**Hand-over after the visit: powder sachets, small food packers**

The customer fills spice mixes and instant drinks by hand and sells through a dealer with many similar shops. They need an upright machine that takes printed film from a roll, forms sachets, doses powder, seals and cuts. We plan on 300 machines a year.

**Sachet and film**
- 5 g of powder at about 0.7 g/ml.
- Heat-sealing laminate, 170 mm wide, folded once lengthwise and sealed on the other three sides.
- A print mark every 104 mm; the cut must stay in step with it.
- Rolls up to 250 mm in diameter, about 8 kg, on a 76 mm core.
- Some orders go out as uncut strips.

**Output and duty**
- 50 sachets a minute, eight hours a day.
- Refilling no more than once every ten minutes.

**Site**
- A 230 V, 10 A single-phase socket. No compressed air.
- Fine powder hangs in the air. The machine is wiped down, not hosed.
- It is rolled between rooms through doors 800 mm wide and 2,000 mm high, and stands in a bay 1,100 mm deep.
- The goods lift allows 250 kg for the machine.

**Hygiene and safety**
- Whatever the powder touches must be food grade, come off for washing and go back without being realigned.
- Hands must not reach blades or hot sealing parts while it runs.
- Electrics to IEC 60204-1.

**Price**
- The dealer wants to sell it below 9,000 euros. At that price nobody will pay for special tooling, and spare parts should be catalogue items where possible.

## Design

## What 50 sachets a minute asks for

One sachet takes 1.2 s and 104 mm of film, so the film averages 87 mm/s. A dose is 5 / 0.7 = 7.1 ml. A shift makes 50 × 60 × 8 = 24,000 cuts, which calls for hardened, adjustable blades. Ten minutes between refills means at least 500 doses, or 2.5 kg of powder.

The main load cases are the torque of the sealing and cutting drive, the force that closes the seals, and a machine of up to 250 kg rolling on castors.

## Four choices that set the layout

| Choice | Taken | Rejected, and why |
|---|---|---|
| Cross seal | Heated jaws on two turning shafts | Jaws that open and close on stopped film. They seal for longer, but 0.5 s of standstill leaves 0.7 s to start, pull and stop 104 mm of web, and they need a second motion without air |
| Powder inlet | Auger tilted 35° back | Upright auger. The film sheet crosses its line about 160 mm above the outlet |
| Film pull | Side-seal rollers on their own stepper | Rollers geared to the jaws. An error of 0.1 mm a sachet becomes 5 mm within a minute |
| Structure | Laser-cut plate, tube and angle | A cast body. It needs patterns, which the price rules out at 300 a year |

## Jaws that match the print

Each jaw shaft carries two jaws and makes half a turn per sachet. A sealing radius of 33.1 mm gives π × 33.1 = 104 mm, so at this print repeat the film runs evenly. The stepper corrects small errors from the mark sensor while the jaws are open.

The paired shafts stand 66 mm apart, which is the centre distance of two 44-tooth gears of module 1.5. The same spacing serves the cutter train and, within 0.4 mm, the side rollers.

The right-hand shafts sit in sliding blocks pressed by springs. By k = Gd⁴/8D³n, the jaw spring gives about 245 N behind the film and the two nose springs about 265 N in front. Their levers to the middle of the band are 108 and 102 mm, so the pressure is nearly even across the sachet.

The heaters turn with the shafts and are fed through slip rings. That is the price of turning jaws.

## One motor for sealing and cutting

A 0.37 kW motor on an inverter drives a V-belt (75 to 95 mm), a 20:1 worm gearbox and a 1:1 chain. At 56 Hz the main shaft makes 1,370 × 56/50 × 75/95 / 20 = 60 turns a minute, one per sachet.

The motor's 2.6 N m would become 65 N m before losses. The gearbox is rated at 45 N m, so the inverter's current limit has to protect it.

The rotary blade meets a fixed blade set at 1.5°, for a scissor cut. The cut halves a seal band about 15 mm wide. A dog clutch with 8 mm of travel disconnects the cutter for uncut strips. One of its three dogs is wider, so it engages in only one position and the cut comes back in step.

## Dosing down a slope

The auger is 19 mm over the flights with an 8 mm core, 20 mm pitch and 2 mm flights: π/4 × (19² − 8²) × 18 = 4.2 ml a turn. A dose takes 1.7 turns, and the stepper sets any other amount. A flap closed by its own tail weight stops dribble.

The tilt leaves the hopper's low wall at about 40° to the floor, where fine powder can rest. The cone therefore turns under a fixed scraper, at 80 × 40/50 × 40/125 = 20 rpm. It holds about 6 l up to its low rim, or 4 kg.

For washing, the auger and lid lift off with their bridge after two screws and the motor's plug. The outlet tube is held by one thumb screw, and the hopper's arm by two bolts. Spigots and dowel tubes bring the auger back into line with its tube, where it has 1 mm of room all round, half of which play and sag can take.

## Keeping an 8 kg roll from jerking the film

A driven feed roller, 28 mm in diameter at 100 rpm, gives 147 mm/s against the 87 needed. A sprung dancer arm switches it on and off, so the side rollers never pull the roll itself.

## Pieces, materials and processes

| Pieces | Material | Process and what it asks |
|---|---|---|
| Base and frame | S235 | Sawn tube and angle, laser-cut plate; welded, then painted |
| Cabinet and control box | 304, mostly 1.5 and 2 mm; fascias aluminium | Laser and folding; flanges give stiffness |
| Main plate, 10 mm | S235, nickel plated | Laser, then bored on the mill, so one plate carries the main, cutter and sealing shafts |
| Sealing shafts, rollers, jaws | C45, nickel plated | Turned and milled; round seats of the shafts ground |
| Gears | C45 | Hobbed, teeth hardened; radii at the hub roots against quench cracks |
| Blades | O1 tool steel | Laser-cut from ground stock, hardened, bevel ground last |
| Hopper, 1.2 mm | 304 | Spun; a plain cone needs only simple formers |
| Auger and its tube | 304 | Turned and polished |
| Film former, 1 mm | 304 | Folded in two halves, welded, polished |
| Mast, bridge, motor stool | 6061-T6 | Milled |
| Feed-belt guard | PA12 | Nylon powder printing, without a mould |

Motors, gearbox, chains, belts, most bearings, heaters, controllers, switches and castors are catalogue parts.

## Dust and electricity

A fan blows filtered air into the cabinet, so air leaves through the gaps instead of bringing powder in. The control box door closes on foam. A switch behind the side door drops the contactor, which cuts drives and heaters. Frame, main plate, control box, fascia and both doors each have an earth stud.

## Order of assembly

1. Weld and paint base and frame; fit castors, motor and gearbox.
2. Build the main plate on the bench with shafts, clutch and sealing head, then bolt it in.
3. Fit chains, front sheets, cutter and control box.
4. Fit the electrics plate, panels, door and top cover.
5. Add the doser, former and unwinder, thread the film, and close with the guard.

## Check against the brief

| Target | Verdict |
|---|---|
| 50 a minute | Speed: met, 60. Torque: the peak of sealing and cutting has to be worked out against the gearbox's 45 N m. Seals: to be tested, because turning jaws touch each point only briefly |
| 5 g dose | Volume met; accuracy to be tested |
| Cut in step with print | To be tested |
| Film and roll | Met: 170 mm web, cones for a 76 mm core, room for a 256 mm roll |
| Uncut strips | To be tested: the clutch frees the cutter, but nothing holds its blade clear of the strip. The freed cutter needs a catch that keeps the blade turned away |
| Ten minutes between refills | Met by estimate: 4 kg is 800 sachets, 16 minutes |
| Eight-hour duty | Blade and brush life to be tested |
| 230 V, 10 A, no air | No air: met. Current to be tested: 1,600 W / 230 V = 7 A, but the inverter and power supplies draw more current than their watts suggest |
| Door and bay | Met: 675 wide, 953 deep, about 1,775 high with a reel wing upright. Castors met by estimate: 250 kg rocking on two opposite corners is about 125 kg each, of 150 allowed. Tipping at a threshold has to be worked out from the centre of gravity |
| 250 kg | Met by estimate: 210 kg without powder |
| Food grade, washing | Powder runs over 304, but the auger's spindle is 303, which corrodes too readily in washing and must become 304; the seals' food approval and refitting without realignment to be tested |
| Dust | To be tested |
| No reach to blades or heat | **Missed.** The guard has no wall on its right, the side rollers stand above its roof, and the 36 mm sachet outlet leads to the blade. Its 10 mm vents lie only 13 mm in front of a hot jaw shaft |
| IEC 60204-1 | **Missed.** The stop button is a plain push button, not a latching emergency stop, and must be replaced by one; the rest is to be tested |
| Below 9,000 euros | Not costed: parts, labour and the dealer's margin still have to be added up. Served by one main motor, catalogue drives and pieces without moulds or patterns |

The guard openings have to be closed before the machine is sold. That takes a right wall, vents moved away from the hot shafts, a guard carried up past the side rollers to the film former, and a sachet outlet whose length and shape, worked out to ISO 13857, keep hands from the blade; it may cost room above the chute.

The operator still lifts an 8 kg roll to a spindle 1,625 mm above the floor. Only the fold needs height, so the reel must sit lower and the film climb over a further roller; its place has to be worked out, and may cost depth or access to the guard.

The model that follows shows none of these five changes yet. Guard, emergency stop, lower reel, the cutter's catch and the 304 spindle all hold up its release.

design.py (build123d, millimetres) builds the pieces and their assembly, and ends with product, the parts list, where each made piece names the folder of its shop programs. Its other words: bodies: what moves as one, the first standing still; joins: how the copies of a body hold; joints: a tree, each at 0 in the pose drawn; stops: copies that meet at the end of a range; loops: pins that close a linkage; couples: gears, screws, belts and cables; followers: pushed along until they touch; springs: their two ends; order: each copy with the way it comes from, and how far; show: about six seconds of the product at work; bends: pressed aside as the other moves; yearly: how many are made in a year; spec: the ratings, loads, sizes and flows of such a product; drives: what moves each axis; tools: tool points with their payload; harnesses: wires and cables with their ends, holds and runs, cut to length. Part 1 of 12:

FILE: design.py
"""Vertical powder sachet machine: rotary sealers, rotary cutter, inclined auger in a turning hopper."""

from math import acos, asin, atan2, ceil, cos, degrees, dist, hypot, pi, radians, sin, sqrt, tan

from build123d import *


# ---------------------------------------------------------------- main sizes
HALF = 280  # half the width of base and cabinet
FRONT, REAR = -270, 500  # ends of the base; the cabinet's front is y = 0
FLOOR, TRAY_H = 180, 45  # top and skirt of the base tray
TOP = 972  # top of the cabinet
SKIN, THIN = 2, 1.5  # sheet that carries, sheet that only covers
INNER = HALF - SKIN  # outer face of the frame
DECK = TOP - THIN  # top of the deck
PLATE_Y, PLATE_T, PLATE_Z = 100, 10, (405, 940)  # main plate: front face, thickness, lower and upper edge
BACK = PLATE_Y + PLATE_T
APRON_Z = 698  # top of the apron under the sealing head
SEAM_Y = 120  # where the front sheets end on the sides
COLUMN_SEAM = 128  # the column laps the left front post as far as this
BOX_X, BOX_Z = -45, (490, 1250)  # control box: right side, bottom and top

FILM_X, WEB, FILM_T = 145, 170, 0.2  # plane of the folded film, width of the web, two plies
EDGE_Y = -16  # open edges of the folded film
SPAN = 66  # between paired shafts: the pitch circle of gears, rollers and jaws
LEFT_X, RIGHT_X = FILM_X - SPAN / 2, FILM_X + SPAN / 2
MAIN_Z = 525  # main shaft, one turn a bag
IDLER_Z, CUTTER_Z = MAIN_Z + SPAN, MAIN_Z + 2 * SPAN
JAW_Z, ROLLER_Z = 750, 840  # cross sealers, side seal rollers
REEL_Y, REEL_Z, ROLL_D, CORE_D = -240, 1625, 256, 76
TILT, SLEW, OUTLET = 35, 12, (FILM_X, -25, 1005)  # auger axis: from upright, from +y toward +x, its lower end

# ---------------------------------------------------------------- standards
PITCH = {3: 0.5, 4: 0.7, 5: 0.8, 6: 1, 8: 1.25, 10: 1.5, 12: 1.75, 16: 2}
CLEAR = {3: 3.4, 4: 4.5, 5: 5.5, 6: 6.6, 8: 9, 10: 11, 12: 13.5, 16: 17.5}
CAP_HEAD = {3: (5.5, 2.5), 4: (7, 3), 5: (8.5, 4), 6: (10, 5), 8: (13, 6), 10: (16, 8)}  # ISO 4762: head, key
BUTTON_HEAD = {3: (5.7, 2), 4: (7.6, 2.5), 5: (9.5, 3), 6: (10.5, 4), 8: (14, 5)}  # ISO 7380: head, key
HEXAGON = {5: (8, 3.5, 4.7), 6: (10, 4, 5.2), 8: (13, 5.3, 6.8), 10: (16, 6.4, 8.4), 12: (18, 7.5, 10.8), 16: (24, 10, 14.8)}  # flats, head, nut
KEYS = {11: (4, 4, 2.5, 1.8), 14: (5, 5, 3, 2.3), 18: (6, 6, 3.5, 2.8), 20: (6, 6, 3.5, 2.8), 25: (8, 7, 4, 3.3)}  # DIN 6885: b, h, t1, t2
BEARINGS = {"6001": (12, 28, 8), "6003": (17, 35, 10), "6004": (20, 42, 12), "6005": (25, 47, 12), "6801": (12, 21, 5), "61808": (40, 52, 7)}
SNAP_RINGS = {"6001": (30.8, 1.35, 2.2), "6005": (52.7, 2.1, 3.2)}  # ISO 464, on NR bearings: diameter, and both faces from the bearing's face
CIRCLIPS = {12: (11.5, 1), 18: (17, 1.2), 20: (19, 1.2), 25: (23.9, 1.2), 40: (37.5, 1.75)}  # DIN 471: groove, thickness
CLIP_FORM = {12: (1.8, 3.3, 1.7, 3.3), 18: (2.4, 3.9, 2, 3.6), 20: (2.6, 4, 2, 3.6), 25: (3, 4.4, 2, 4.2), 40: (4.4, 6, 2.5, 5.6)}  # back, lug, hole, gap
CLINCH = {4: (5.4, 7.9), 5: (6.4, 8.7)}  # self-clinching nuts: shank, body
RIVET_HOLE, RIVET_SINK, RIVET_THREAD = 7, 9, (-4.5, -10)  # countersunk rivet nut M5: hole, head, and its thread once it is set
LOCK_NUTS = {6: (9.4, 8, 7), 8: (12.2, 10.4, 9.2)}  # ISO 7040: foot and top of the collar, height
WASHERS = {6: (6.4, 12, 1.6), 8: (8.4, 21, 4)}  # bore, outside and thickness: ISO 7089, and DIN 7349 to span a dowel's hole
CAP, BUTTON, BOLT, GRUB, SUNK = "ISO4762", "ISO7380", "ISO4017", "ISO4026", "ISO10642"
SINK, SUNK_HEAD = 0.2, (1.12, 0.62)  # a countersunk head: under the face; its radius and height in diameters, ISO 10642
KEY_EDGE, QUENCH_R = 0.3, 0.5  # chamfer of a key; least inside radius on a hardened piece
RUN_OUT = (2, 0.3)  # DIN 509 groove beside a ground seat: width, depth
SLIP_FIT = 0.02  # a ground seat under the bore of its hub or bearing
RUN_FIT = 0.04  # a rod or shaft that slides or turns in its bore
FLIP_FIT = 0.08  # off a fitting width whose two sides are milled in two set-ups
GLUE_GAP = 0.06  # play of a round seat that is glued
PIN_FIT = 0.02  # a dowel over its hole
BUSH_FIT = 0.03  # an r7 bush over its H7 bore
SEATS = {size: round(outside - (0.02 if outside > 30 else 0.01), 2) for size, (_, outside, _) in BEARINGS.items()}  # M7 and N7 bores, which grip their bearings
COILS = {  # wire, outside, active coils, free length, ends
    "Pressure spring": (3.5, 20, 6, 50, "closed"), "Inching spring": (1.2, 16, 5, 32, "closed"), "Brake spring": (2, 28, 2, 20, "closed"),
    "Jaw spring": (3, 20, 6, 51, "closed"), "Nose spring": (2, 12, 6, 27, "closed"),
    "Shoe spring": (0.6, 5, 38, 31, "hooks"), "Dancer spring": (0.9, 10, 34, 48, "hooks"),
}

STAINLESS, MILD, C45, ALLOY, ALU = "stainless steel 304", "mild steel S235", "steel C45", "alloy steel 42CrMo4", "aluminium 6061-T6"
BRUSHED, BLACKENED, PAINTED = "stainless steel", "blackened steel", "grey paint"  # on stainless pieces "chrome" is a mirror polish
CUT, KEEP = Mode.SUBTRACT, Mode.INTERSECT
X, Y, Z = Vector(1, 0, 0), Vector(0, 1, 0), Vector(0, 0, 1)
HOME = Location()


# ---------------------------------------------------------------- places
def aim(at, out, across=None):
    """A place whose z points along out, and x along across."""
    return Plane(origin=at, x_dir=across, z_dir=out).location


def along_y(x, z, y=0):
    """The place of a shaft that runs from front to rear: its z is the machine's y, its keys point up."""
    return aim((x, y, z), Y, Z)


def along_x(y, z, x=0):
    """The place of a shaft that runs from left to right: its z is the machine's x, its keys point up."""
    return aim((x, y, z), X, Z)


def point(frame, *at):
    return (frame * Pos(*at)).position


def way(frame, *direction):
    return point(frame, *direction) - frame.position


def polar(r, angle, about=(0, 0)):
    return about[0] + r * cos(radians(angle)), about[1] + r * sin(radians(angle))


def square(centre, u, v=None):
    """Four points, u by v about a centre."""
    return [(centre[0] + i * u / 2, centre[1] + j * (v or u) / 2) for i in (-1, 1) for j in (-1, 1)]


# ---------------------------------------------------------------- features, each on the open BuildPart
def outline(corners):
    """A face through corners (u, v) or (u, v, radius)."""
    spots, runs = [Vector(c[0], c[1]) for c in corners], []
    for k, corner in enumerate(corners):
        here = spots[k]
        if len(corner) < 3 or not corner[2]:
            runs.append([here])
            continue
        back, on = (spots[k - 1] - here).normalized(), (spots[(k + 1) % len(spots)] - here).normalized()
        half, r = radians(back.get_angle(on)) / 2, corner[2]
        runs.append([here + back * (r / tan(half)), here + (back + on).normalized() * (r / sin(half) - r), here + on * (r / tan(half))])
    return linked(runs)


def linked(runs):
    """A face through single points and three-point arcs, with straight lines between them."""
    edges = []
    for run, following in zip(runs, runs[1:] + runs[:1]):
        if len(run) == 3:
            edges.append(Edge.make_three_point_arc(*run))
        if (Vector(run[-1]) - Vector(following[0])).length > 1e-5:
            edges.append(Edge.make_line(run[-1], following[0]))
    return Face(Wire(edges))


def oblong(u0, u1, v0, v1, r=0):
    return [(u0, v0, r), (u1, v0, r), (u1, v1, r), (u0, v1, r)]


def hull(a, ra, b, rb):
    """The face round two circles."""
    lead, wrap = degrees(atan2(b[1] - a[1], b[0] - a[0])), degrees(acos((ra - rb) / hypot(b[0] - a[0], b[1] - a[1])))
    return linked([[polar(ra, lead + t, a) for t in (wrap, 180, -wrap)], [polar(rb, lead + t, b) for t in (-wrap, 0, wrap)]])


def folded(path, t, r=None):
    """The section of a sheet, t thick to the left of path, bent with the inside radius r."""
    r, spots = r or t, [Vector(*p) for p in path]
    ways = [(b - a).normalized() for a, b in zip(spots, spots[1:])]
    near, far = [], []
    for here, a, b in zip(spots, ways[:1] + ways, ways + ways[-1:]):
        other, turn = here + Z.cross(a + b) * (t / (1 + a.dot(b))), a.cross(b).Z
        radii = (0, 0) if abs(turn) < 1e-9 else (r + t, r) if turn > 0 else (r, r + t)
        near.append((here.X, here.Y, radii[0]))
        far.append((other.X, other.Y, radii[1]))
    return near + far[::-1]


def prism(axis, section, a, b, mode=Mode.ADD):
    """Extrudes a section from a to b along an axis; it is drawn in (y, z) for "x", (x, z) for "y" and (x, y) for "z"."""
    plane, direction = {"x": (Plane.YZ.offset(a), X), "y": (Plane.XZ.offset(-a), Y), "z": (Plane.XY.offset(a), Z)}[axis]
    extrude(plane * (outline(section) if isinstance(section, list) else section), amount=b - a, dir=direction, mode=mode)


def block(x0, x1, y0, y1, z0, z1, mode=Mode.ADD):
    prism("z", oblong(x0, x1, y0, y1), z0, z1, mode)


def rounds(axis, d, centres, a, b, mode=Mode.ADD):
    """Cylinders from a to b along an axis, their centres given as for prism."""
    a, b = sorted((a, b))
    planes = [Plane({"x": (a, u, v), "y": (u, a, v), "z": (u, v, a)}[axis], z_dir={"x": X, "y": Y, "z": Z}[axis]) for u, v in centres]
    add([Solid.make_cylinder(d / 2, b - a, plane) for plane in planes], mode=mode)


def drill(axis, d, centres, a, b):
    rounds(axis, d, centres, a, b, CUT)


def spun(profile, mode=Mode.ADD):
    """Revolves a closed profile (r, z) about z."""
    revolve(Plane.XZ * outline(profile), Axis.Z, mode=mode)


def turned(start, *steps, bore=0, edge=0.5, mode=Mode.ADD):
    """A stepped round along z from start: each step is (diameter, where it ends); both ends are chamfered."""
    profile, z = [], start
    for d, end in steps:
        profile += [(d / 2, z), (d / 2, end)]
        z = end
    if edge:
        (r0, z0), (r1, z1) = profile[0], profile[-1]
        profile = [(r0 - edge, z0), (r0, z0 + edge), *profile[1:-1], (r1, z1 - edge), (r1 - edge, z1)]
    spun([(bore / 2, start), *profile, (bore / 2, z)], mode)


def bored(start, *steps):
    turned(start, *steps, edge=0, mode=CUT)


def lead_in(d, *mouths, size=0.5):
    """Chamfers a bore on the z axis; each mouth is its height and the way, 1 or -1, in which it opens."""
    for z, out in mouths:
        spun([(0, z), (d / 2 + size, z), (d / 2, z - out * size), (0, z - out * size)], CUT)


def relief(d, start, end, pitch=None):
    """The undercut at the end of an outside thread."""
    turned(start, (d + 0.5, end), bore=round(d - 1.5 * (pitch or PITCH[d]), 1), edge=0, mode=CUT)


def run_out(d, shoulder, side):
    """The groove in which the grinding wheel ends; the seat lies above its shoulder (side 1) or below it (-1)."""
    start, end = sorted((shoulder, shoulder + side * RUN_OUT[0]))
    turned(start, (d + 0.5, end), bore=d - 2 * RUN_OUT[1], edge=0, mode=CUT)


def centre_hole(z, out, deep=3):
    """A 60 degree centre in a shaft's end, which looks up (out 1) or down (-1)."""
    spun([(0, z), (deep * tan(radians(30)), z), (0, z - out * deep)], CUT)


def hexagon(flats, a, b, mode=Mode.ADD):
    prism("z", [polar(flats / sqrt(3), 60 * k) for k in range(6)], a, b, mode)


def keyseat(d, start, length):
    """A closed DIN 6885 seat in a shaft, on its +x side."""
    b, _, deep, _ = KEYS[d]
    prism("x", hull((0, start + b / 2), b / 2, (0, start + length - b / 2), b / 2), d / 2 - deep, d, CUT)


def keyed_bore(d, a, b, screw_at=None, screw=5, corner=0):
    """A bore with its DIN 6885 keyway toward +x, and a tapped hole over the key."""
    width, _, _, deep = KEYS[d]
    bored(a, (d, b))
    prism("z", oblong(0, d / 2 + deep, -width / 2, width / 2, corner), a, b, CUT)
    if screw_at is not None:
        drill("x", screw, [(0, screw_at)], 0, 60)


def clip_groove(d, start):
    """A DIN 471 groove in a shaft."""
    groove, t = CIRCLIPS[d]
    turned(start - 0.05, (d + 1, start + t + 0.05), bore=groove, edge=0, mode=CUT)


def holes(*names, frame=HOME, tapped=False, further=0):
    """Clearance holes or tapped holes for the named screws, in a piece that stands at frame."""
    tools = []
    for name in names:
        _, d, length = SCREWS[name]
        across, deep = (d, length + 3 * PITCH[d] + further) if tapped else (CLEAR[d], length)
        tools += [Solid.make_cylinder(across / 2, deep, Plane(frame.inverse() * at * Pos(0, 0, -deep))) for at in PLACES[name]]
    add(tools, mode=CUT)


def taps(*names, **more):
    holes(*names, tapped=True, **more)


def sink_d(name):
    """The countersink of a screw whose head lies just under the face."""
    return 2 * (SUNK_HEAD[0] * SCREWS[name][1] + SINK)


def countersinks(name):
    d, r = SCREWS[name][1], sink_d(name) / 2
    add([Solid.make_cone(d / 2, r, r - d / 2, Plane(at * Pos(0, 0, -SUNK_HEAD[1] * d))) for at in PLACES[name]], mode=CUT)


def clinch_holes(*names):
    for name in names:
        _, d, length = SCREWS[name]
        add([Solid.make_cylinder(CLINCH[d][0] / 2, length, Plane(at * Pos(0, 0, -length))) for at in PLACES[name]], mode=CUT)


def rivet_holes(frame):
    """Countersunk holes for the rivet nuts, in a piece that stands at frame."""
    r, deep = RIVET_HOLE / 2, (RIVET_SINK - RIVET_HOLE) / 2
    tool = Solid.revolve(Plane.XZ * outline([(0, 0), (r + deep, 0), (r, -deep), (r, RIVET_THREAD[1]), (0, RIVET_THREAD[1])]), 360, Axis.Z)
    add([frame.inverse() * at * tool for at in PLACES["Rivet nut"]], mode=CUT)


def pan(x0, x1, y0, y1, face, rim, t):
    """A sheet with its upper face at z = face, and four flanges that reach down to rim."""
    for along, (a, b), (c, d), inset in (("y", (x0, x1), (y0, y1), 0), ("x", (y0, y1), (x0, x1), t + 0.5)):
        prism(along, folded([(b, rim), (b, face), (a, face), (a, rim)], t), c + 2 * t + 0.5, d - 2 * t - 0.5)
        for edge in (a, b - t):
            prism(along, oblong(edge, edge + t, face - 2 * t, rim), c + inset, d - inset)


# ---------------------------------------------------------------- parts list
PIECES, PLACES, SCREWS, CLINCHED = {}, {}, {}, {}


def made(name, material, finish, *places, **more):
    PIECES[name] = {"folder": name.lower().replace(" ", "_").replace("-", "_"), "material": material, "finish": finish, **more}
    PLACES[name] = list(places) or [HOME]


def bought(name, what, *places, **more):
    """A name that is listed again gets further copies."""
    PIECES[name] = {"bought": what, **more}
    PLACES[name] = PLACES.get(name, []) + (list(places) or [HOME])


def screws(name, standard, d, length, places, **more):
    """Set screws, shoulder screws and all screws in pieces that turn or swing go in with thread locker; on the sealers it is a grade for 230 C."""
    SCREWS[name] = (standard, d, length)
    if standard == BUTTON:
        more.setdefault("finish", BRUSHED)
    bought(name, f"{standard} M{d}x{length}", *places, **more)


def keys(name, d, length, seats):
    """Parallel keys; each seat is the shaft's place and where along it the key starts."""
    bought(name, f"parallel key DIN6885 A {KEYS[d][0]} x {KEYS[d][1]} x {length}, steel C45", *[at * Pos(0, 0, z) for at, z in seats], material=C45, finish="steel")


def washers(name, d, *places):
    bought(name, f"ISO7089 M{d}", *places)


def thick_washers(name, *places):
    bought(name, "thick washer DIN 7349, 8.4 x 21 x 4, stainless A2", *places, material=STAINLESS, finish=BRUSHED)


def on_washers(name, d=6):
    return [at * Pos(0, 0, WASHERS[d][2]) for at in PLACES[name]]


def key_screws(name, d, seats, length=6):
    """M5 set screws that bear on keys."""
    _, h, deep, _ = KEYS[d]
    screws(name, GRUB, 5, length, [at * aim((d / 2 - deep + h + length, 0, z), X) for at, z in seats])


def circlips(name, d, *places):
    groove, t = CIRCLIPS[d]
    bought(name, f"shaft circlip DIN 471 {d} x {t}, groove {groove} x {t + 0.1:.3g}", *places, material="spring steel", finish=BLACKENED, flexible=True)


def clinch_nuts(sheet, d, *grips):
    """Self-clinching nuts in one copy of a piece; each grip is the places of some screws and the thickness under their heads."""
    name, places = f"Clinch nut M{d}", [at * aim((0, 0, -grip), -Z) for heads, grip in grips for at in heads]
    CLINCHED.setdefault(sheet, []).extend(f"{name}-{len(PLACES.get(name, [])) + k + 1}" for k in range(len(places)))
    bought(name, f"CLINCH M{d}", *places, material="stainless steel 420", finish=BRUSHED)  # the hardened type for stainless sheet


def weld_studs(name, *places):
    bought(name, "weld stud M6 x 16, ISO 13918 PT, stainless A2", *places, material=STAINLESS, finish=BRUSHED, threads=[thread(True, 6, 0.8, 16)])


def spring_posts(name, d, length, *places):
    bought(name, f"post for tension springs M{d} x {length}, stainless", *places, material=STAINLESS, finish=BRUSHED, threads=[thread(True, d, 0, -d - 1)])


def thread(male, d, start, end, pitch=None):
    """A thread between two points, or two heights on the z axis."""
    ends = [list(p) if isinstance(p, (tuple, Vector)) else [0, 0, p] for p in (start, end)]
    return {"male": male, "d": d, "pitch": pitch or PITCH[d], "from": ends[0], "to": ends[1]}


def hub_thread(inner, outer, z, d=5):
    """The set screw's hole in a bought hub."""
    return [thread(False, d, (inner, 0, z), (outer, 0, z))]


def placed(name, piece):
    return [at * piece for at in PLACES[name]]


# ---------------------------------------------------------------- standard parts
def make_screw(name):
    standard, d, length = SCREWS[name]
    with BuildPart() as screw:
        spun([(0, -length), (d / 2 - 0.5, -length), (d / 2, 0.5 - length), (d / 2, 0), (0, 0)])
        if standard == CAP:
            spun([(0, 0), (CAP_HEAD[d][0] / 2, 0), (CAP_HEAD[d][0] / 2, d, 0.1 * d), (0, d)])
            hexagon(CAP_HEAD[d][1], 0.45 * d, d, CUT)
        elif standard == BUTTON:
            r, h = BUTTON_HEAD[d][0] / 2, 0.55 * d
            spun([(0, 0), (r, 0), (r, 0.15 * h), (0.8 * r, 0.75 * h, 0.5 * d), (0.42 * r, h), (0, h)])
            hexagon(BUTTON_HEAD[d][1], 0.35 * h, h, CUT)
        elif standard == BOLT:
            hexagon(HEXAGON[d][0], 0, HEXAGON[d][1])
        elif standard == SUNK:
            r, h = (k * d for k in SUNK_HEAD)
            spun([(0, 0), (r, 0), (d / 2, -h), (0, -h)])
            hexagon(BUTTON_HEAD[d][1], -0.44 * d, 0, CUT)
        else:
            hexagon(d / 2, -0.4 * d, 0, CUT)
    return screw.part


def make_weld_stud():
    with BuildPart() as stud:
        spun([(0, 0), (3.75, 0), (3.75, 0.8), (3, 0.8), (3, 15.5), (2.5, 16), (0, 16)])
    return stud.part


def make_clinch_nut(d):
    with BuildPart() as nut:
        turned(-0.9, (CLINCH[d][0], 0), (CLINCH[d][1], 2), bore=d, edge=0)
    return nut.part


def make_rivet_nut():
    r, (start, end) = RIVET_HOLE / 2, RIVET_THREAD
    with BuildPart() as nut:  # setting also folds its neck out to a collar behind the wall
        spun([(2.8, 0), (RIVET_SINK / 2, 0), (r, r - RIVET_SINK / 2), (r, end), (2.5, end), (2.5, start), (2.8, start)])
    return nut.part


def make_lock_nut(d):
    (foot, top, height), face = LOCK_NUTS[d], HEXAGON[d][2]
    with BuildPart() as nut:
        add(make_nut(d))
        spun([(d / 2, face), (foot / 2, face), (top / 2, height), (d / 2, height)])
    return nut.part


def make_flange_nut():
    """DIN 6923 M6."""
    with BuildPart() as nut:
        spun([(0, 0), (7.1, 0), (7.1, 1.1), (4.5, 2), (0, 2)])
        hexagon(HEXAGON[6][0], 0, 6)
        bored(0, (6, 6))
    return nut.part


def make_spring_post(d, length):
    """The spring's hook lies in the groove, 2 under the tip."""
    r = d / 2
    with BuildPart() as post:
        spun([(0, -d - 1), (r, -d - 1), (r, length - 3), (r - 0.8, length - 3), (r - 0.8, length - 1), (r + 1, length - 1), (r + 1, length), (0, length)])
        hexagon(d + 3, 0, 2)
    return post.part


def make_nut(d, thin=False):
    with BuildPart() as nut:
        hexagon(HEXAGON[d][0], 0, d / 2 if thin else HEXAGON[d][2])
        bored(0, (d, HEXAGON[d][2]))
    return nut.part


def make_ring(bore, outside, length):
    """A washer, sleeve, sealed bearing or seal."""
    with BuildPart() as ring:
        turned(0, (outside, length), bore=bore, edge=0)
    return ring.part


def make_washer(d):
    return make_ring(*WASHERS[d])


def make_bush(bore, outside, length):
    """ISO 2795, sintered bronze."""
    with BuildPart() as bush:
        turned(0, (outside + BUSH_FIT, length), bore=bore, edge=0.3)
    return bush.part


def make_snap_bearing(size):
    (bore, outside, width), (ring, near, far) = BEARINGS[size], SNAP_RINGS[size]
    with BuildPart() as bearing:
        turned(0, (outside, near), (ring, far), (outside, width))
        bored(0, (bore, width))
    return bearing.part


def make_coil(name, length):
    """The envelope of a coil spring as it is fitted."""
    wire, outside, *_ = COILS[name]
    return make_ring(outside - 2 * wire, outside, length)


def make_key(d, length):
    b, h, deep, _ = KEYS[d]
    with BuildPart() as key:
        prism("x", hull((0, b / 2), b / 2, (0, length - b / 2), b / 2), d / 2 - deep, d / 2 - deep + h)
        chamfer(key.edges().group_by(Axis.X)[-1], KEY_EDGE)
    return key.part


def make_circlip(d):
    (groove, t), (back, lug, hole, gap) = CIRCLIPS[d], CLIP_FORM[d]
    inner, across = groove / 2, gap / 2 + hole
    with BuildPart() as clip:
        with BuildSketch():
            with Locations((0, 0.2 * back)):
                Circle(inner + 0.8 * back)
            with Locations((-across, -0.6 * inner), (across, -0.6 * inner)):
                Rectangle(2 * hole, inner + lug, align=(Align.CENTER, Align.MAX))
            Circle(inner + lug, mode=KEEP)
            Circle(inner, mode=CUT)
            Rectangle(gap, inner + 2 * lug, align=(Align.CENTER, Align.MAX), mode=CUT)
            with Locations([(s * across, -sqrt((inner + lug - hole) ** 2 - across**2)) for s in (-1, 1)]):
                Circle(hole / 2, mode=CUT)
        extrude(amount=t)
    return clip.part


def make_shoulder_screw(d, length, screw, reach):
    """ISO 7379; the shoulder stands on z = 0."""
    with BuildPart() as bolt:
        turned(-reach, (screw, 0), (d - RUN_FIT, length), (1.5 * d + 1, length + 0.7 * d))
        hexagon(d / 2, length + 0.3 * d, length + d, CUT)
    return bolt.part


def make_thumb_screw(length):
    """An M6 screw with a fluted plastic head."""
    with BuildPart() as knob:
        spun([(0, -length), (3, -length), (3, 0), (7, 0), (7, 8), (12, 10), (12, 21, 3), (0, 21)])
        drill("z", 5, [polar(13, 45 * k) for k in range(8)], 8, 21)
    return knob.part


def make_proximity_switch(reach):
    """M12 x 1, its face at z = reach, its lock nut under z = 0."""
    with BuildPart() as switch:
        turned(reach - 45, (5, reach - 40), (12, reach))
        hexagon(17, -4, 0)
    return switch.part


def make_belt(a, ra, b, rb, t, width):
    """A toothed belt, drawn from the tips of its pulleys' teeth outward."""
    with BuildPart() as belt:
        prism("z", hull(a, ra + t, b, rb + t), 0, width)
        prism("z", hull(a, ra, b, rb), 0, width, CUT)
    return belt.part


def tip_radius(teeth):
    """Of an HTD 5M pulley."""
    return 5 * teeth / pi / 2 - 0.57


def make_timing_pulley(teeth, bore, hub, flanged=True):
    """HTD 5M for a 15 belt, from z = 0 with the hub last. A driven one has no flanges, so that the belt slides on from the side."""
    r = tip_radius(teeth)
    with BuildPart() as pulley:
        turned(0, (2 * r, PULLEY_W), (hub, 26), edge=0)
        drill("z", 3.1, [polar(r - 0.6, 360 * k / teeth) for k in range(teeth)], 0, PULLEY_W)
        for z in (0, PULLEY_W - 1.5) * flanged:
            turned(z, (2 * r + 6, z + 1.5), edge=0)
        if bore in KEYS:
            keyed_bore(bore, 0, 26, PULLEY_SCREW)
        else:
            bored(0, (bore, 26))
            drill("x", 5, [(0, PULLEY_SCREW)], 0, hub)
    return pulley.part


STEPPER = "hybrid stepper motor NEMA 34, 86 x 80, shaft 14 with key, 4.5 N m, 4.2 A"
STEPPER_SIDE, STEPPER_L, STEPPER_HOLES, STEPPER_PILOT, STEPPER_FLANGE, STEPPER_D = 86, 80, 69.6, 73, 9, 14
PLUGGED_STEPPER, STEPPER_LEAD, SOCKET_L = STEPPER + ", with M12 socket", 12 - STEPPER_L, 12  # where its cable leaves; length of the socket
PILOT_BORE = STEPPER_PILOT + 0.2
PULLEY_SCREW = 22.5  # along a timing pulley, from its flange
PULLEY_W, BELT_TAKE_UP = 19, (-2, 4)  # a timing pulley without its hub; how far a stepper slides to slacken and to tighten its belt


def make_stepper():
    """NEMA 34; the flange seats on z = 0."""
    half = STEPPER_SIDE / 2
    with BuildPart() as case:
        prism("z", oblong(-half, half, -half, half, 6), -STEPPER_L, 0)
        drill("z", 30, square((0, 0), 2 * half - 4), -STEPPER_L, -STEPPER_FLANGE)
        turned(0, (STEPPER_PILOT, 2), edge=0)
        drill("z", 6.5, square((0, 0), STEPPER_HOLES), -STEPPER_FLANGE, 0)
        bored(-60, (STEPPER_D + 0.1, 2))
    return case.part


def make_plugged_stepper():
    half = STEPPER_SIDE / 2
    with BuildPart() as case:
        add(make_stepper())
        rounds("x", 16, [(0, STEPPER_LEAD)], -half - SOCKET_L, -half)
    return case.part


def make_stepper_shaft():
    with BuildPart() as shaft:
        turned(-59.9, (STEPPER_D, 37))
        add(Pos(0, 0, 12) * make_key(STEPPER_D, 25))
    return shaft.part


# ================================================================ base
TUBE, TUBE_WALL = 40, 3  # base rails
RAIL_TOP = FLOOR - SKIN
RAIL_X, RAIL_Y = INNER - TUBE / 2, (FRONT + SKIN + TUBE / 2, REAR - SKIN - TUBE / 2)
RAIL_Z = RAIL_TOP - TUBE / 2
PAD_T, BED_T, BED_Y = 10, 6, (10, 440)
CASTOR_X, CASTOR_Y = 212, (-215, 445)
CASTOR_TURN = (90, 90, 7, 7)  # the front pair trails forward
CASTORS = [(s * CASTOR_X, y) for y in CASTOR_Y for s in (-1, 1)]
CASTOR_D = 100  # wheel diameter
CASTOR_W = 32  # tread width
CASTOR_H = 128  # total height, floor to plate top
CASTOR_PL = 100  # plate length
CASTOR_PW = 85  # plate width
CASTOR_PT = 3  # plate thickness
CASTOR_HX = 80  # bolt holes apart, along the plate's length
CASTOR_HY = 60  # bolt holes apart, along its width
CASTOR_HOLE = 9  # bolt hole
CASTOR_OFF = 38  # axle behind the swivel axis
CASTOR_HUB = 44  # hub length, between the fork's legs
CASTOR_AXLE = 10  # axle bolt
CASTOR_T = 2.5  # fork sheet thickness
CASTOR_RACE = 64  # diameter of the swivel bearing
CASTOR_RH = 10  # height of the swivel bearing
CASTOR = "swivel castor, top plate 100 x 85, 100 x 32 nylon, 150 kg"
BRAKE_CASTOR = "pedal-braked swivel castor, nylon wheel 100 x 32, plate 100 x 85, 150 kg"
FORKS = [Pos(x, y, CASTOR_H) * Rot(0, 0, turn) for (x, y), turn in zip(CASTORS, CASTOR_TURN)]

made("Base side rail", MILD, PAINTED, Pos(-RAIL_X, 0, RAIL_Z), Pos(RAIL_X, 0, RAIL_Z))
made("Base cross rail", MILD, PAINTED, Pos(0, RAIL_Y[0], RAIL_Z), Pos(0, RAIL_Y[1], RAIL_Z) * Rot(0, 0, 180))
made("Castor pad", MILD, PAINTED, *[Pos(x, y, CASTOR_H) for x, y in CASTORS])
made("Bed plate", MILD, PAINTED)
made("Base tray", STAINLESS, BRUSHED)
for kind, what, pair in (("Castor", CASTOR, slice(0, 2)), ("Brake castor", BRAKE_CASTOR, slice(2, 4))):
    bought(f"{kind} plate", what, *PLACES["Castor pad"][pair], material="zinc steel", finish="zinc steel", grams=295)
    bought(f"{kind} fork", what, *FORKS[pair], material="zinc steel", finish="chrome", grams=304)
    bought(f"{kind} wheel", what, *FORKS[pair], material="PA6", finish="white plastic", grams=169)
screws("Castor bolt", BOLT, 8, 12, [aim((*p, CASTOR_H - CASTOR_PT), -Z) for c in CASTORS for p in square(c, CASTOR_HX, CASTOR_HY)])
screws("Tray screw", BUTTON, 5, 12, [aim((x, y, RAIL_Z + 2), out) for y, out in ((FRONT, -Y), (REAR, Y)) for x in (-240, -202, 202, 240)], finish=BLACKENED)
bought(
    "Rivet nut", "countersunk rivet nut M5, 90 degree head 9, grip 1.5 to 4, steel", *[at * Pos(0, 0, -SKIN) for at in PLACES["Tray screw"]],
    material="zinc steel", finish="zinc steel", threads=[thread(False, 5, *RIVET_THREAD)],
)


def square_tube(axis, a, b, side=TUBE, wall=TUBE_WALL):
    prism(axis, oblong(-side / 2, side / 2, -side / 2, side / 2, wall + 1), a, b)
    prism(axis, oblong(wall - side / 2, side / 2 - wall, wall - side / 2, side / 2 - wall, 1), a, b, CUT)


def make_base_side_rail():
    with BuildPart() as rail:
        square_tube("y", RAIL_Y[0] + TUBE / 2, RAIL_Y[1] - TUBE / 2)
    return rail.part


def make_base_cross_rail():
    with BuildPart() as rail:
        square_tube("x", 3 - INNER, INNER - 3)
        rivet_holes(PLACES["Base cross rail"][0])
    return rail.part


def make_castor_pad():
    with BuildPart() as pad:
        prism("z", oblong(-58, 58, -46, 46, 5), 0, PAD_T)
        drill("z", 8, square((0, 0), CASTOR_HX, CASTOR_HY), 0, PAD_T)
    return pad.part


def make_bed_plate():
    with BuildPart() as bed:
        block(TUBE - INNER, INNER - TUBE, *BED_Y, RAIL_TOP - BED_T, RAIL_TOP)
        for window in (oblong(-195, 30, 50, 190, 20), oblong(50, 195, 140, 400, 20)):
            prism("z", window, RAIL_TOP - BED_T, RAIL_TOP, CUT)
        taps("Reducer screw")  # worm box 040 feet
        taps("Sill screw")
        drill("z", 6, SLIDE_PINS, RAIL_TOP - BED_T, RAIL_TOP)
    return bed.part


def make_base_tray():
    with BuildPart() as tray:
        pan(-HALF, HALF, FRONT, REAR, FLOOR, FLOOR - TRAY_H, SKIN)
        holes("Tray screw", "Sill screw", "Reducer screw")
        drill("z", CLEAR[6], SLIDE_PINS, RAIL_TOP, FLOOR)
    return tray.part


def make_castor_plate():
    crown = -CASTOR_PT - CASTOR_RH - CASTOR_T
    with BuildPart() as plate:
        prism("z", oblong(-CASTOR_PL / 2, CASTOR_PL / 2, -CASTOR_PW / 2, CASTOR_PW / 2, 7.5), -CASTOR_PT, 0)
        drill("z", CASTOR_HOLE, square((0, 0), CASTOR_HX, CASTOR_HY), -CASTOR_PT, 0)
        turned(crown - 3, (18, crown - 0.2), (CASTOR_AXLE + 2, -CASTOR_PT - CASTOR_RH / 2), (CASTOR_RACE - 6, -CASTOR_PT), edge=0)  # king pin and upper race
    return plate.part


def make_castor_fork():
    top, axle = -CASTOR_PT - CASTOR_RH, CASTOR_D / 2 - CASTOR_H
    with BuildPart() as fork:
        with BuildSketch(Plane.YZ):  # bent sheet: a crown and two legs
            with Locations((0, top - CASTOR_H)):
                RectangleRounded(CASTOR_HUB + 2 * CASTOR_T, 2 * CASTOR_H, 2.5 * CASTOR_T)
                RectangleRounded(CASTOR_HUB, 2 * CASTOR_H - 2 * CASTOR_T, 1.5 * CASTOR_T, mode=Mode.SUBTRACT)
        extrude(amount=2 * CASTOR_D, both=True)
        with BuildSketch(Plane.XZ):  # outline from the side
            with Locations((-CASTOR_OFF, axle)):
                Circle(1.3 * CASTOR_AXLE)
            with Locations((0, top - CASTOR_RH / 2)):
                Rectangle(CASTOR_RACE, CASTOR_RH)
            make_hull()
        extrude(amount=CASTOR_D, both=True, mode=Mode.INTERSECT)
        with Locations((0, 0, top)):  # lower ball race
            Cone(CASTOR_RACE / 2, 0.46 * CASTOR_RACE, 0.5 * CASTOR_RH, align=(Align.CENTER, Align.CENTER, Align.MIN))
        with Locations((0, 0, top)):
            Cylinder(CASTOR_AXLE / 2 + 1.1, 3 * CASTOR_RH, mode=Mode.SUBTRACT)
        with Locations(Location((-CASTOR_OFF, 0, axle), (90, 0, 0))):
            Cylinder(CASTOR_AXLE / 2, CASTOR_HUB + 2 * CASTOR_T + 1.6 * CASTOR_AXLE)
        for side in (-1, 1):  # bolt head and nut
            with BuildSketch(Plane((-CASTOR_OFF, side * (CASTOR_HUB / 2 + CASTOR_T), axle), (1, 0, 0), (0, side, 0))):
                RegularPolygon(0.8 * CASTOR_AXLE, 6, major_radius=False)
            extrude(amount=0.65 * CASTOR_AXLE)
    return fork.part


def make_castor_wheel():
    with BuildPart() as wheel:
        with Locations(Location((-CASTOR_OFF, 0, CASTOR_D / 2 - CASTOR_H), (90, 0, 0))):
            Cylinder(CASTOR_D / 2, CASTOR_W)
        fillet(wheel.edges().filter_by(GeomType.CIRCLE), 0.3 * CASTOR_W)
        for side in (-1, 1):
            with Locations(Location((-CASTOR_OFF, side * CASTOR_W / 2, CASTOR_D / 2 - CASTOR_H), (90, 0, 0))):
                Cylinder(0.38 * CASTOR_D, 0.06 * CASTOR_W, mode=Mode.SUBTRACT)  # the rim lies in from the tread
                Cylinder(0.33 * CASTOR_D, 0.6 * CASTOR_W, mode=Mode.SUBTRACT)
        with Locations(Location((-CASTOR_OFF, 0, CASTOR_D / 2 - CASTOR_H), (90, 0, 0))):
            Cylinder(0.9 * CASTOR_AXLE + 2, CASTOR_HUB - 0.4)
            Cylinder(CASTOR_AXLE / 2 + 0.1, 2 * CASTOR_HUB, mode=Mode.SUBTRACT)
    return wheel.part


def make_brake_castor_fork():
    with BuildPart() as fork:
        add(make_castor_fork())
        prism("y", folded([(-88, -32), (-66, -15.5), (-26, -15.5)], CASTOR_T), -16, 16)
    return fork.part


# ================================================================ frame
ANGLE, ANGLE_T = 40, 3  # posts and head rail
SILL_W, SILL_T, SILL_PITCH, DECK_T = 60, 6, 120, 6  # the sills lie over the side rails, and are screwed to the bed plate
WELD_BEVEL = 2  # on the sills: the posts' outer seams lie in it, and are dressed flush under the panels
POST_Z = (FLOOR + SILL_T, DECK - DECK_T)
POST_MID = sum(POST_Z) / 2
POST_REAR = REAR - THIN
FRAME_MID = (BACK + POST_REAR) / 2
PANEL_ROWS, PANEL_EDGE = [POST_MID + k * 330 for k in (-1, 0, 1)], 28  # panel screws: heights, and from the heel of a post
DRIVE_ROWS = (60, 270)  # studs for the drive plate, from the middle of a post
COLUMN_ROWS, COLUMN_EDGE = [POST_MID + k * 120 for k in (-3, -1, 1, 3)], 10  # screws of the column's left wall, likewise
PLATE_ROWS = [POST_MID + k for k in (-140, 140, 345)]
HEAD_RAIL_Z = 908
FOAM, FOAM_SHUT = 3, 2  # strips that keep the side door from rattling: as sold, and with the door shut
DOOR_X = (INNER + FOAM_SHUT, HALF + FOAM_SHUT)
LOCK_Y, LOCK_Z, LOCK_GRIP, LOCK_TURN = 275, 822, 25, 90  # cam lock of the side door; from a door's face to its tongue; its quarter turn
TONGUE, TONGUE_W, TONGUE_T, RAMP, RAMP_H = 36, 20, 5, 15, 3  # with the ramp on its leading edge
LOCK_END = -LOCK_GRIP - TONGUE_T
KEEPER_X, KEEPER_T, KEEPER_W = DOOR_X[1] - LOCK_GRIP, 8, 40
DOOR_SWITCH_Z, DOOR_SWITCH_REACH = 922, DOOR_X[0] - KEEPER_X - 2

made("Front post", MILD, PAINTED, Pos(-INNER, BACK, POST_MID), Pos(INNER, BACK, POST_MID) * Rot(0, 180, 0))
made("Rear post", MILD, PAINTED, Pos(-INNER, POST_REAR, POST_MID) * Rot(180, 0, 0), Pos(INNER, POST_REAR, POST_MID) * Rot(0, 0, 180))
made("Sill", MILD, PAINTED, Pos(-INNER, FRAME_MID, FLOOR), Pos(INNER, FRAME_MID, FLOOR) * Rot(0, 0, 180))
made("Head rail", MILD, PAINTED)
made("Deck", MILD, PAINTED)
made("Door keeper", MILD, PAINTED)
screws("Sill screw", CAP, 6, 16, [at * Pos((TUBE + SILL_W) / 2, k * SILL_PITCH, SILL_T) for at in PLACES["Sill"] for k in (-1, 0, 1)])
screws("Plate screw", CAP, 8, 12, [aim((s * (INNER - 24), BACK + ANGLE_T, z), Y) for s in (-1, 1) for z in PLATE_ROWS])
screws("Plate bolt", BOLT, 12, 30, [aim((x, PLATE_Y - 2.5, HEAD_RAIL_Z), -Y) for x in (15, 215)])
bought("Washer M12", "ISO7089 M12", *[at * Pos(0, 0, -2.5) for at in PLACES["Plate bolt"]])
bought("Plate nut", "ISO4032 M12", *[aim((at.position.X, BACK + ANGLE_T, HEAD_RAIL_Z), Y) for at in PLACES["Plate bolt"]])


def angle_section():
    return [(0, 0), (ANGLE, 0), (ANGLE, ANGLE_T), (ANGLE_T, ANGLE_T), (ANGLE_T, ANGLE), (0, ANGLE)]


def make_front_post():
    """Drilled alike from both ends, so that it serves either side."""
    with BuildPart() as post:
        prism("z", angle_section(), POST_Z[0] - POST_MID, POST_Z[1] - POST_MID)
        drill("y", CLEAR[8], [(24, s * (z - POST_MID)) for s in (-1, 1) for z in PLATE_ROWS[1:]], 0, ANGLE_T)
        drill("x", CLINCH[5][0], [(edge, z - POST_MID) for edge, rows in ((PANEL_EDGE, PANEL_ROWS), (COLUMN_EDGE, COLUMN_ROWS)) for z in rows], 0, ANGLE_T)
    return post.part


def make_rear_post():
    with BuildPart() as post:
        prism("z", angle_section(), POST_Z[0] - POST_MID, POST_Z[1] - POST_MID)
        for axis in "xy":
            drill(axis, CLINCH[5][0], [(PANEL_EDGE, z - POST_MID) for z in PANEL_ROWS], 0, ANGLE_T)
    return post.part


def make_sill():
    with BuildPart() as sill:
        block(0, SILL_W, BACK - FRAME_MID, POST_REAR - FRAME_MID, 0, SILL_T)
        chamfer(sill.edges().group_by(Axis.Z)[-1], WELD_BEVEL)
        holes("Sill screw", frame=PLACES["Sill"][0])
    return sill.part


def make_head_rail():
    with BuildPart() as rail:
        prism("x", [(BACK + u, HEAD_RAIL_Z + 24 - v) for u, v in angle_section()], ANGLE - INNER, INNER - ANGLE)
        holes("Plate bolt")
    return rail.part


def make_deck():
    with BuildPart() as deck:
        block(-INNER, INNER, BACK, POST_REAR, POST_Z[1], DECK)
        prism("z", oblong(-225, 60, BACK + 50, POST_REAR - 50, 25), POST_Z[1], DECK, CUT)
        drill("z", 36, [PEDESTAL_AT], POST_Z[1], DECK)
        taps("Panel screw", "Pedestal screw")
    return deck.part


def make_door_keeper():
    with BuildPart() as keeper:
        block(KEEPER_X, KEEPER_X + KEEPER_T, LOCK_Y - KEEPER_W / 2, LOCK_Y + KEEPER_W / 2, LOCK_Z + TONGUE / 2, POST_Z[1])
        drill("x", 12, [(LOCK_Y, DOOR_SWITCH_Z)], KEEPER_X, KEEPER_X + KEEPER_T)  # sensor M12
    return keeper.part


def make_main_plate():
    with BuildPart() as plate:
        block(-INNER + 0.5, INNER - 0.5, PLATE_Y, BACK, *PLATE_Z)
        prism("y", oblong(-225, -95, 460, 870, 20), PLATE_Y, BACK, CUT)  # way to the control box's nuts and cables
        drill("y", 36, SEALERS, PLATE_Y, BACK)
        drill("y", MAIN_HOUSING_D, [(LEFT_X, MAIN_Z)], PLATE_Y, BACK)
        drill("y", FLANGE_SPIGOT[0], [(LEFT_X, CUTTER_Z)], PLATE_Y, BACK)
        drill("y", 50, [PULL_MOTOR], PLATE_Y, BACK)
        drill("y", 12, [(LEFT_X, IDLER_Z)], PLATE_Y, BACK)
        holes("Plate bolt", "Apron screw", "Guide rail screw", "Cutter bar screw", "Lever bracket screw", "Post foot screw")
        countersinks("Post foot screw")
        taps("Plate screw", "Main housing screw", "Flange screw", "Pull plate screw", "Cam bracket screw", "Rider bracket screw", further=PLATE_T)
        drill("y", 6, BRUSH_PILLARS, PLATE_Y, BACK)
        drill("y", BUSH_D, [PLATE_WAY], PLATE_Y, BACK)
    return plate.part


# ================================================================ skin of the cabinet
COVER_LIP, COVER_H = 10, 30  # overhang and skirt of the top cover
CHEEK_Z = (912, TOP - COVER_H - 2)  # the cheek's top edge, front and rear
DOOR_Z = (POST_Z[0] + 10, TOP - COVER_H - 2)
DOOR_FLANGE = 15
HINGE_D, HINGE_L, HINGE_OFF = 10, 30, 5.2  # weld-on hinges: barrel, length of a half, axis over the sheet
HINGE_RIB = (-2, 2, -HINGE_OFF, -4)  # the flat that is welded
DOOR_HINGE = (DOOR_X[0] - HINGE_OFF, REAR + HINGE_OFF)
LUG_ROWS, APRON_LUG_T = (480, 620), 6  # lugs by which the apron is screwed on
PULL_AT = (228, 742)  # black knob on the door
CRANK_X, CRANK_Z = -163, 284  # belt take-up handle
RIB_Z, RIB_W, RIB_T = (CRANK_Z + 20, DECK - 12), 45, 3  # ribs in the column: at the belt's pull, and under the top
CHUTE_END, CHUTE_SLOPE, CHUTE_L, CHUTE_W, CHUTE_H = (HALF, 372), 41, 305, 122, 48
CHUTE = Pos(CHUTE_END[0], 0, CHUTE_END[1]) * Rot(0, CHUTE_SLOPE, 0)
MAINS_AT = (-200, 250)
EXHAUST_Z, FAN_Z, VENT_W = 300, 860, 6  # cooling air: blown in through a filter under the deck, out at the motor; width of the slots
FILTER_T, FILTER_SEAT = 10, 4  # its cassette, and what lies under the screws' heads
FAN_SIDE, FAN_T, FAN_HOLES, FAN_HUB, FAN_BORE = 120, 25, 105, 44, 116
FAN = aim((0, POST_REAR, FAN_Z), -Y, X)
HINGE, FLAG_HINGE = "weld-on hinge 10 x 60, stainless", "weld-on flag hinge 10 x 60, stainless"


def cam_lock(insert, at, sheet):
    what = f"quarter-turn cam lock 19, grip {LOCK_GRIP}, with key-locked wing knob or insert for a square key"
    bought("Door lock", what, at, material="zinc", finish="chrome", threads=[thread(True, 19, 0, 0.1 - LOCK_GRIP, 1)])
    bought(insert, what, at, material="zinc", finish="chrome", threads=[thread(False, 4, LOCK_END, LOCK_END + 10)])
    bought("Door lock nut", "panel nut M19x1", at * Pos(0, 0, -sheet - 4), material="zinc steel", finish="zinc steel", threads=[thread(False, 19, 0, 4, 1)])
    made("Door tongue", STAINLESS, BRUSHED, *PLACES["Door lock"])
    screws("Door tongue screw", BUTTON, 4, 8, [at * aim((0, 0, LOCK_END), -Z)])


made("Front column", STAINLESS, BRUSHED)
made("Column rib", STAINLESS, BRUSHED, *[Pos(0, 0, z) for z in RIB_Z])
made("Apron", STAINLESS, BRUSHED)
made("Apron top", STAINLESS, BRUSHED)
made("Apron lug", STAINLESS, BRUSHED, *[Pos(x, PLATE_Y, z) for x in (BOX_X + 1 + SKIN + 30, INNER - 30) for z in LUG_ROWS])
made("Left panel", STAINLESS, BRUSHED)
made("Rear panel", STAINLESS, BRUSHED)
made("Side door", STAINLESS, BRUSHED)
made("Top cover", STAINLESS, BRUSHED)
made("Chute", STAINLESS, BRUSHED, CHUTE)
made("Rating plate", "brass C260", "brass", Pos(DOOR_X[1], 315, 778))
bought("Door seal", "self-adhesive EPDM foam strip 15 x 3, 744 long", *[Pos(INNER, y) for y in (BACK + 22, POST_REAR - 15)], material="foam", finish="black rubber")
screws("Apron screw", CAP, 5, 16, [aim((x, BACK, z), Y) for x in (BOX_X + 1 + SKIN + 10, INNER - 50) for z in LUG_ROWS])
screws("Apron screw", CAP, 5, 16, [aim((BOX_X - 16, BACK, z), Y) for z in (440, 650, 860)])  # and the column beside it
screws("Panel screw", BUTTON, 5, 8, [aim((-INNER - THIN, y, z), -X) for y in (BACK + PANEL_EDGE, POST_REAR - PANEL_EDGE) for z in PANEL_ROWS])
screws("Panel screw", BUTTON, 5, 8, [aim((s * (INNER - PANEL_EDGE), REAR, z), Y) for s in (-1, 1) for z in PANEL_ROWS])
screws("Panel screw", BUTTON, 5, 8, [aim((x, y, TOP), Z) for x in (-220, 60) for y in (BACK + 25, POST_REAR - 25)])
screws("Chute screw", BUTTON, 5, 8, [CHUTE * aim((x, -THIN, 29), -Y) for x in (-225, -100)])
screws("Column screw", BUTTON, 5, 8, [aim((-HALF, BACK + COLUMN_EDGE, z), -X) for z in COLUMN_ROWS])
clinch_nuts("Front post-1", 5, (PLACES["Column screw"], SKIN + ANGLE_T))
clinch_nuts("Front column-1", 5, (PLACES["Apron screw"][4:], PLATE_T + SKIN))
for post, rows in (("Front post-1", slice(0, 3)), ("Rear post-1", slice(3, 9)), ("Rear post-2", slice(9, 12))):
    clinch_nuts(post, 5, (PLACES["Panel screw"][rows], THIN + ANGLE_T))
bought("Door hinge pin", HINGE, *[Pos(*DOOR_HINGE, z) for z in (330, 800)], material=STAINLESS, finish=BRUSHED)
bought("Door hinge sleeve", HINGE, *[at * Rot(0, 0, 90) for at in PLACES["Door hinge pin"]], material=STAINLESS, finish=BRUSHED)
cam_lock("Door lock knob", along_x(LOCK_Y, LOCK_Z, DOOR_X[1]), SKIN)
bought("Door pull", "mushroom knob 25, M5, black", along_x(*PULL_AT, DOOR_X[1]), material="bakelite", finish="black plastic", threads=[thread(False, 5, 0, 11)])
screws("Door pull screw", BUTTON, 5, 10, [aim((DOOR_X[0], *PULL_AT), -X)])
bought("Mains gland", "GLAND M16", aim((MAINS_AT[0], REAR, MAINS_AT[1]), Y), finish="black plastic")


def make_front_column():
    with BuildPart() as column:
        prism("z", folded([(-HALF, COLUMN_SEAM), (-HALF, 0), (BOX_X, 0), (BOX_X, PLATE_Y), (BOX_X - 28, PLATE_Y)], SKIN), FLOOR, DECK)
        drill("y", 24.2, [(CRANK_X, CRANK_Z)], 0, SKIN)
        drill("y", CABLE_WAY_D + 2, [CABLE_WAY], 0, SKIN)
        holes("Box bolt", "Column screw")
        clinch_holes("Apron screw")
    return column.part


def make_column_rib():
    with BuildPart() as rib:
        prism("z", [(-INNER, SKIN, SKIN), (BOX_X - SKIN, SKIN, SKIN), (BOX_X - SKIN, SKIN + RIB_W), (-INNER, SKIN + RIB_W)], 0, RIB_T)
    return rib.part


def make_apron():
    with BuildPart() as apron:
        prism("z", folded([(BOX_X + 1, PLATE_Y), (BOX_X + 1, 0), (HALF, 0), (HALF, SEAM_Y)], SKIN), FLOOR, APRON_Z)
        prism("x", [(12, APRON_Z), (SEAM_Y, APRON_Z), (SEAM_Y, CHEEK_Z[1]), (85, CHEEK_Z[1]), (35, CHEEK_Z[0], 5), (35, APRON_Z + 25)], INNER, HALF)  # cheek
        drill("y", 36, [(LEFT_X, CUTTER_Z)], 0, SKIN)
        drill("y", TIE_D + 2, [TIE_AT], 0, SKIN)
        prism("y", [(*corner, 1) for corner in knife_window(THIN)], 0, SKIN, CUT)  # no finger passes the knife bar
        drill("x", 24.5, [LEVER_AT, (REDUCER_Y, WORM_Z)], INNER, HALF)
        clinch_holes("Chute screw", "Inching screw", "Terminal screw")
    return apron.part


def make_apron_top():
    with BuildPart() as top:
        prism("z", [(BOX_X + 1 + SKIN, SKIN, SKIN), (INNER, SKIN, SKIN), (INNER, PLATE_Y), (BOX_X + 1 + SKIN, PLATE_Y)], APRON_Z - SKIN, APRON_Z)
        clinch_holes("Lead clip screw")
    return top.part


def make_apron_lug():
    with BuildPart() as lug:
        block(-30, 30, -APRON_LUG_T, 0, -12, 12)
        drill("y", 5, [(-20, 0)], -APRON_LUG_T, 0)
    return lug.part


def make_left_panel():
    with BuildPart() as panel:
        x0, z0, z1 = -INNER - THIN, POST_Z[0] + 10, POST_Z[1] - 4
        prism("y", folded([(x0 + DOOR_FLANGE, z1), (x0, z1), (x0, z0), (x0 + DOOR_FLANGE, z0)], THIN), BACK + ANGLE + 4, POST_REAR - ANGLE - 4)
        block(x0, -INNER, COLUMN_SEAM + 1, REAR, z0 + 4, z1 - 4)
        for y0, y1 in ((COLUMN_SEAM + 1, BACK + ANGLE + 2), (POST_REAR - ANGLE - 2, REAR)):
            block(x0, -INNER, y0, y1, FLOOR, z1)
        holes("Panel screw")
    return panel.part

def make_rear_panel():
    with BuildPart() as panel:
        z1 = POST_Z[1] - 4
        prism("x", folded([(REAR - DOOR_FLANGE, FLOOR), (REAR, FLOOR), (REAR, z1), (REAR - DOOR_FLANGE, z1)], THIN), SILL_W + 4 - INNER, INNER - SILL_W - 4)
        block(-INNER, INNER, POST_REAR, REAR, FLOOR + 4, z1 - 4)
        for x0, x1 in ((-INNER, SILL_W + 2 - INNER), (INNER - SILL_W - 2, INNER)):
            block(x0, x1, POST_REAR, REAR, FLOOR, z1)
        with BuildSketch(Plane.XZ.offset(-REAR)):
            with Locations((0, EXHAUST_Z)):
                with GridLocations(90, 16, 3, 5):
                    SlotOverall(70, VENT_W)
            for rise in (k * (VENT_W + 3.5) for k in range(-5, 6)):  # the fan's grille
                with Locations((0, FAN_Z + rise)):
                    SlotOverall(round(sqrt(FAN_BORE**2 - 4 * rise**2)), VENT_W)
        extrude(amount=THIN, mode=CUT)
        drill("y", CLEAR[4], square((0, FAN_Z), FAN_HOLES), POST_REAR, REAR)  # 120 fan
        drill("y", 16.2, [MAINS_AT], POST_REAR, REAR)
        holes("Panel screw")
    return panel.part


def make_side_door():
    (z0, z1), face, end = DOOR_Z, DOOR_X[1], DOOR_HINGE[1] + 2
    with BuildPart() as door:
        prism("y", folded([(face - DOOR_FLANGE, z0), (face, z0), (face, z1), (face - DOOR_FLANGE, z1)], SKIN), BACK + ANGLE + 5, POST_REAR - ANGLE - 5)
        block(*DOOR_X, SEAM_Y + 3, end, z0 + 5, z1 - 5)
        for y0, y1 in ((SEAM_Y + 3, BACK + ANGLE + 3), (POST_REAR - ANGLE - 3, end)):
            block(*DOOR_X, y0, y1, z0, z1)
        drill("x", 19.2, [(LOCK_Y, LOCK_Z)], *DOOR_X)
        holes("Door pull screw")
    return door.part


def make_door_seal():
    with BuildPart() as strip:
        block(0, FOAM, -7.5, 7.5, *DOOR_Z)
    return strip.part


def make_top_cover():
    with BuildPart() as cover:
        edge, front = HALF + COVER_LIP, PLATE_Y - COVER_LIP
        pan(-edge, edge, front, REAR + COVER_LIP, TOP, TOP - COVER_H, THIN)
        block(THIN + 0.1 - edge, BOX_X + 2, front - 1, front + 2 * THIN + 0.5, TOP - COVER_H, TOP, CUT)
        block(-HALF, BOX_X, 0.5, front + 5, DECK, TOP)  # tongue over the column
        drill("z", BUSH_D, [PEDESTAL_AT], DECK, TOP)  # cables of the doser
        holes("Panel screw", "Pedestal screw")
    return cover.part


def make_chute():
    with BuildPart() as chute:
        prism("x", folded([(-CHUTE_W, CHUTE_H), (-CHUTE_W, 0), (0, 0), (0, CHUTE_H)], THIN), -CHUTE_L, 0)
        rise, slope = CHUTE_H - 5, tan(radians(CHUTE_SLOPE))
        prism("y", [(-CHUTE_L, 0), (0, 0), (0, 5), (-rise * slope, CHUTE_H), (rise / slope - CHUTE_L, CHUTE_H), (-CHUTE_L, 5)], -CHUTE_W, 0, KEEP)
        holes("Chute screw", frame=CHUTE)
    return chute.part


def make_rating_plate():
    with BuildPart() as plate:
        prism("x", oblong(-75, 75, -17, 17, 3), 0, 0.5)
    return plate.part


def hinge_pin():
    spun([(0, -HINGE_L), (HINGE_D / 2, -HINGE_L, 4), (HINGE_D / 2, 0), (2.95, 0), (2.95, 14, 1), (0, 14)])


def hinge_sleeve():
    spun([(3, 0), (HINGE_D / 2, 0), (HINGE_D / 2, HINGE_L, 4), (0, HINGE_L), (0, 15), (3, 15)])


def make_hinge_pin():
    with BuildPart() as pin:
        hinge_pin()
        block(*HINGE_RIB, 5 - HINGE_L, -1)
    return pin.part


def make_hinge_sleeve():
    with BuildPart() as sleeve:
        hinge_sleeve()
        block(*HINGE_RIB, 1, HINGE_L - 5)
    return sleeve.part
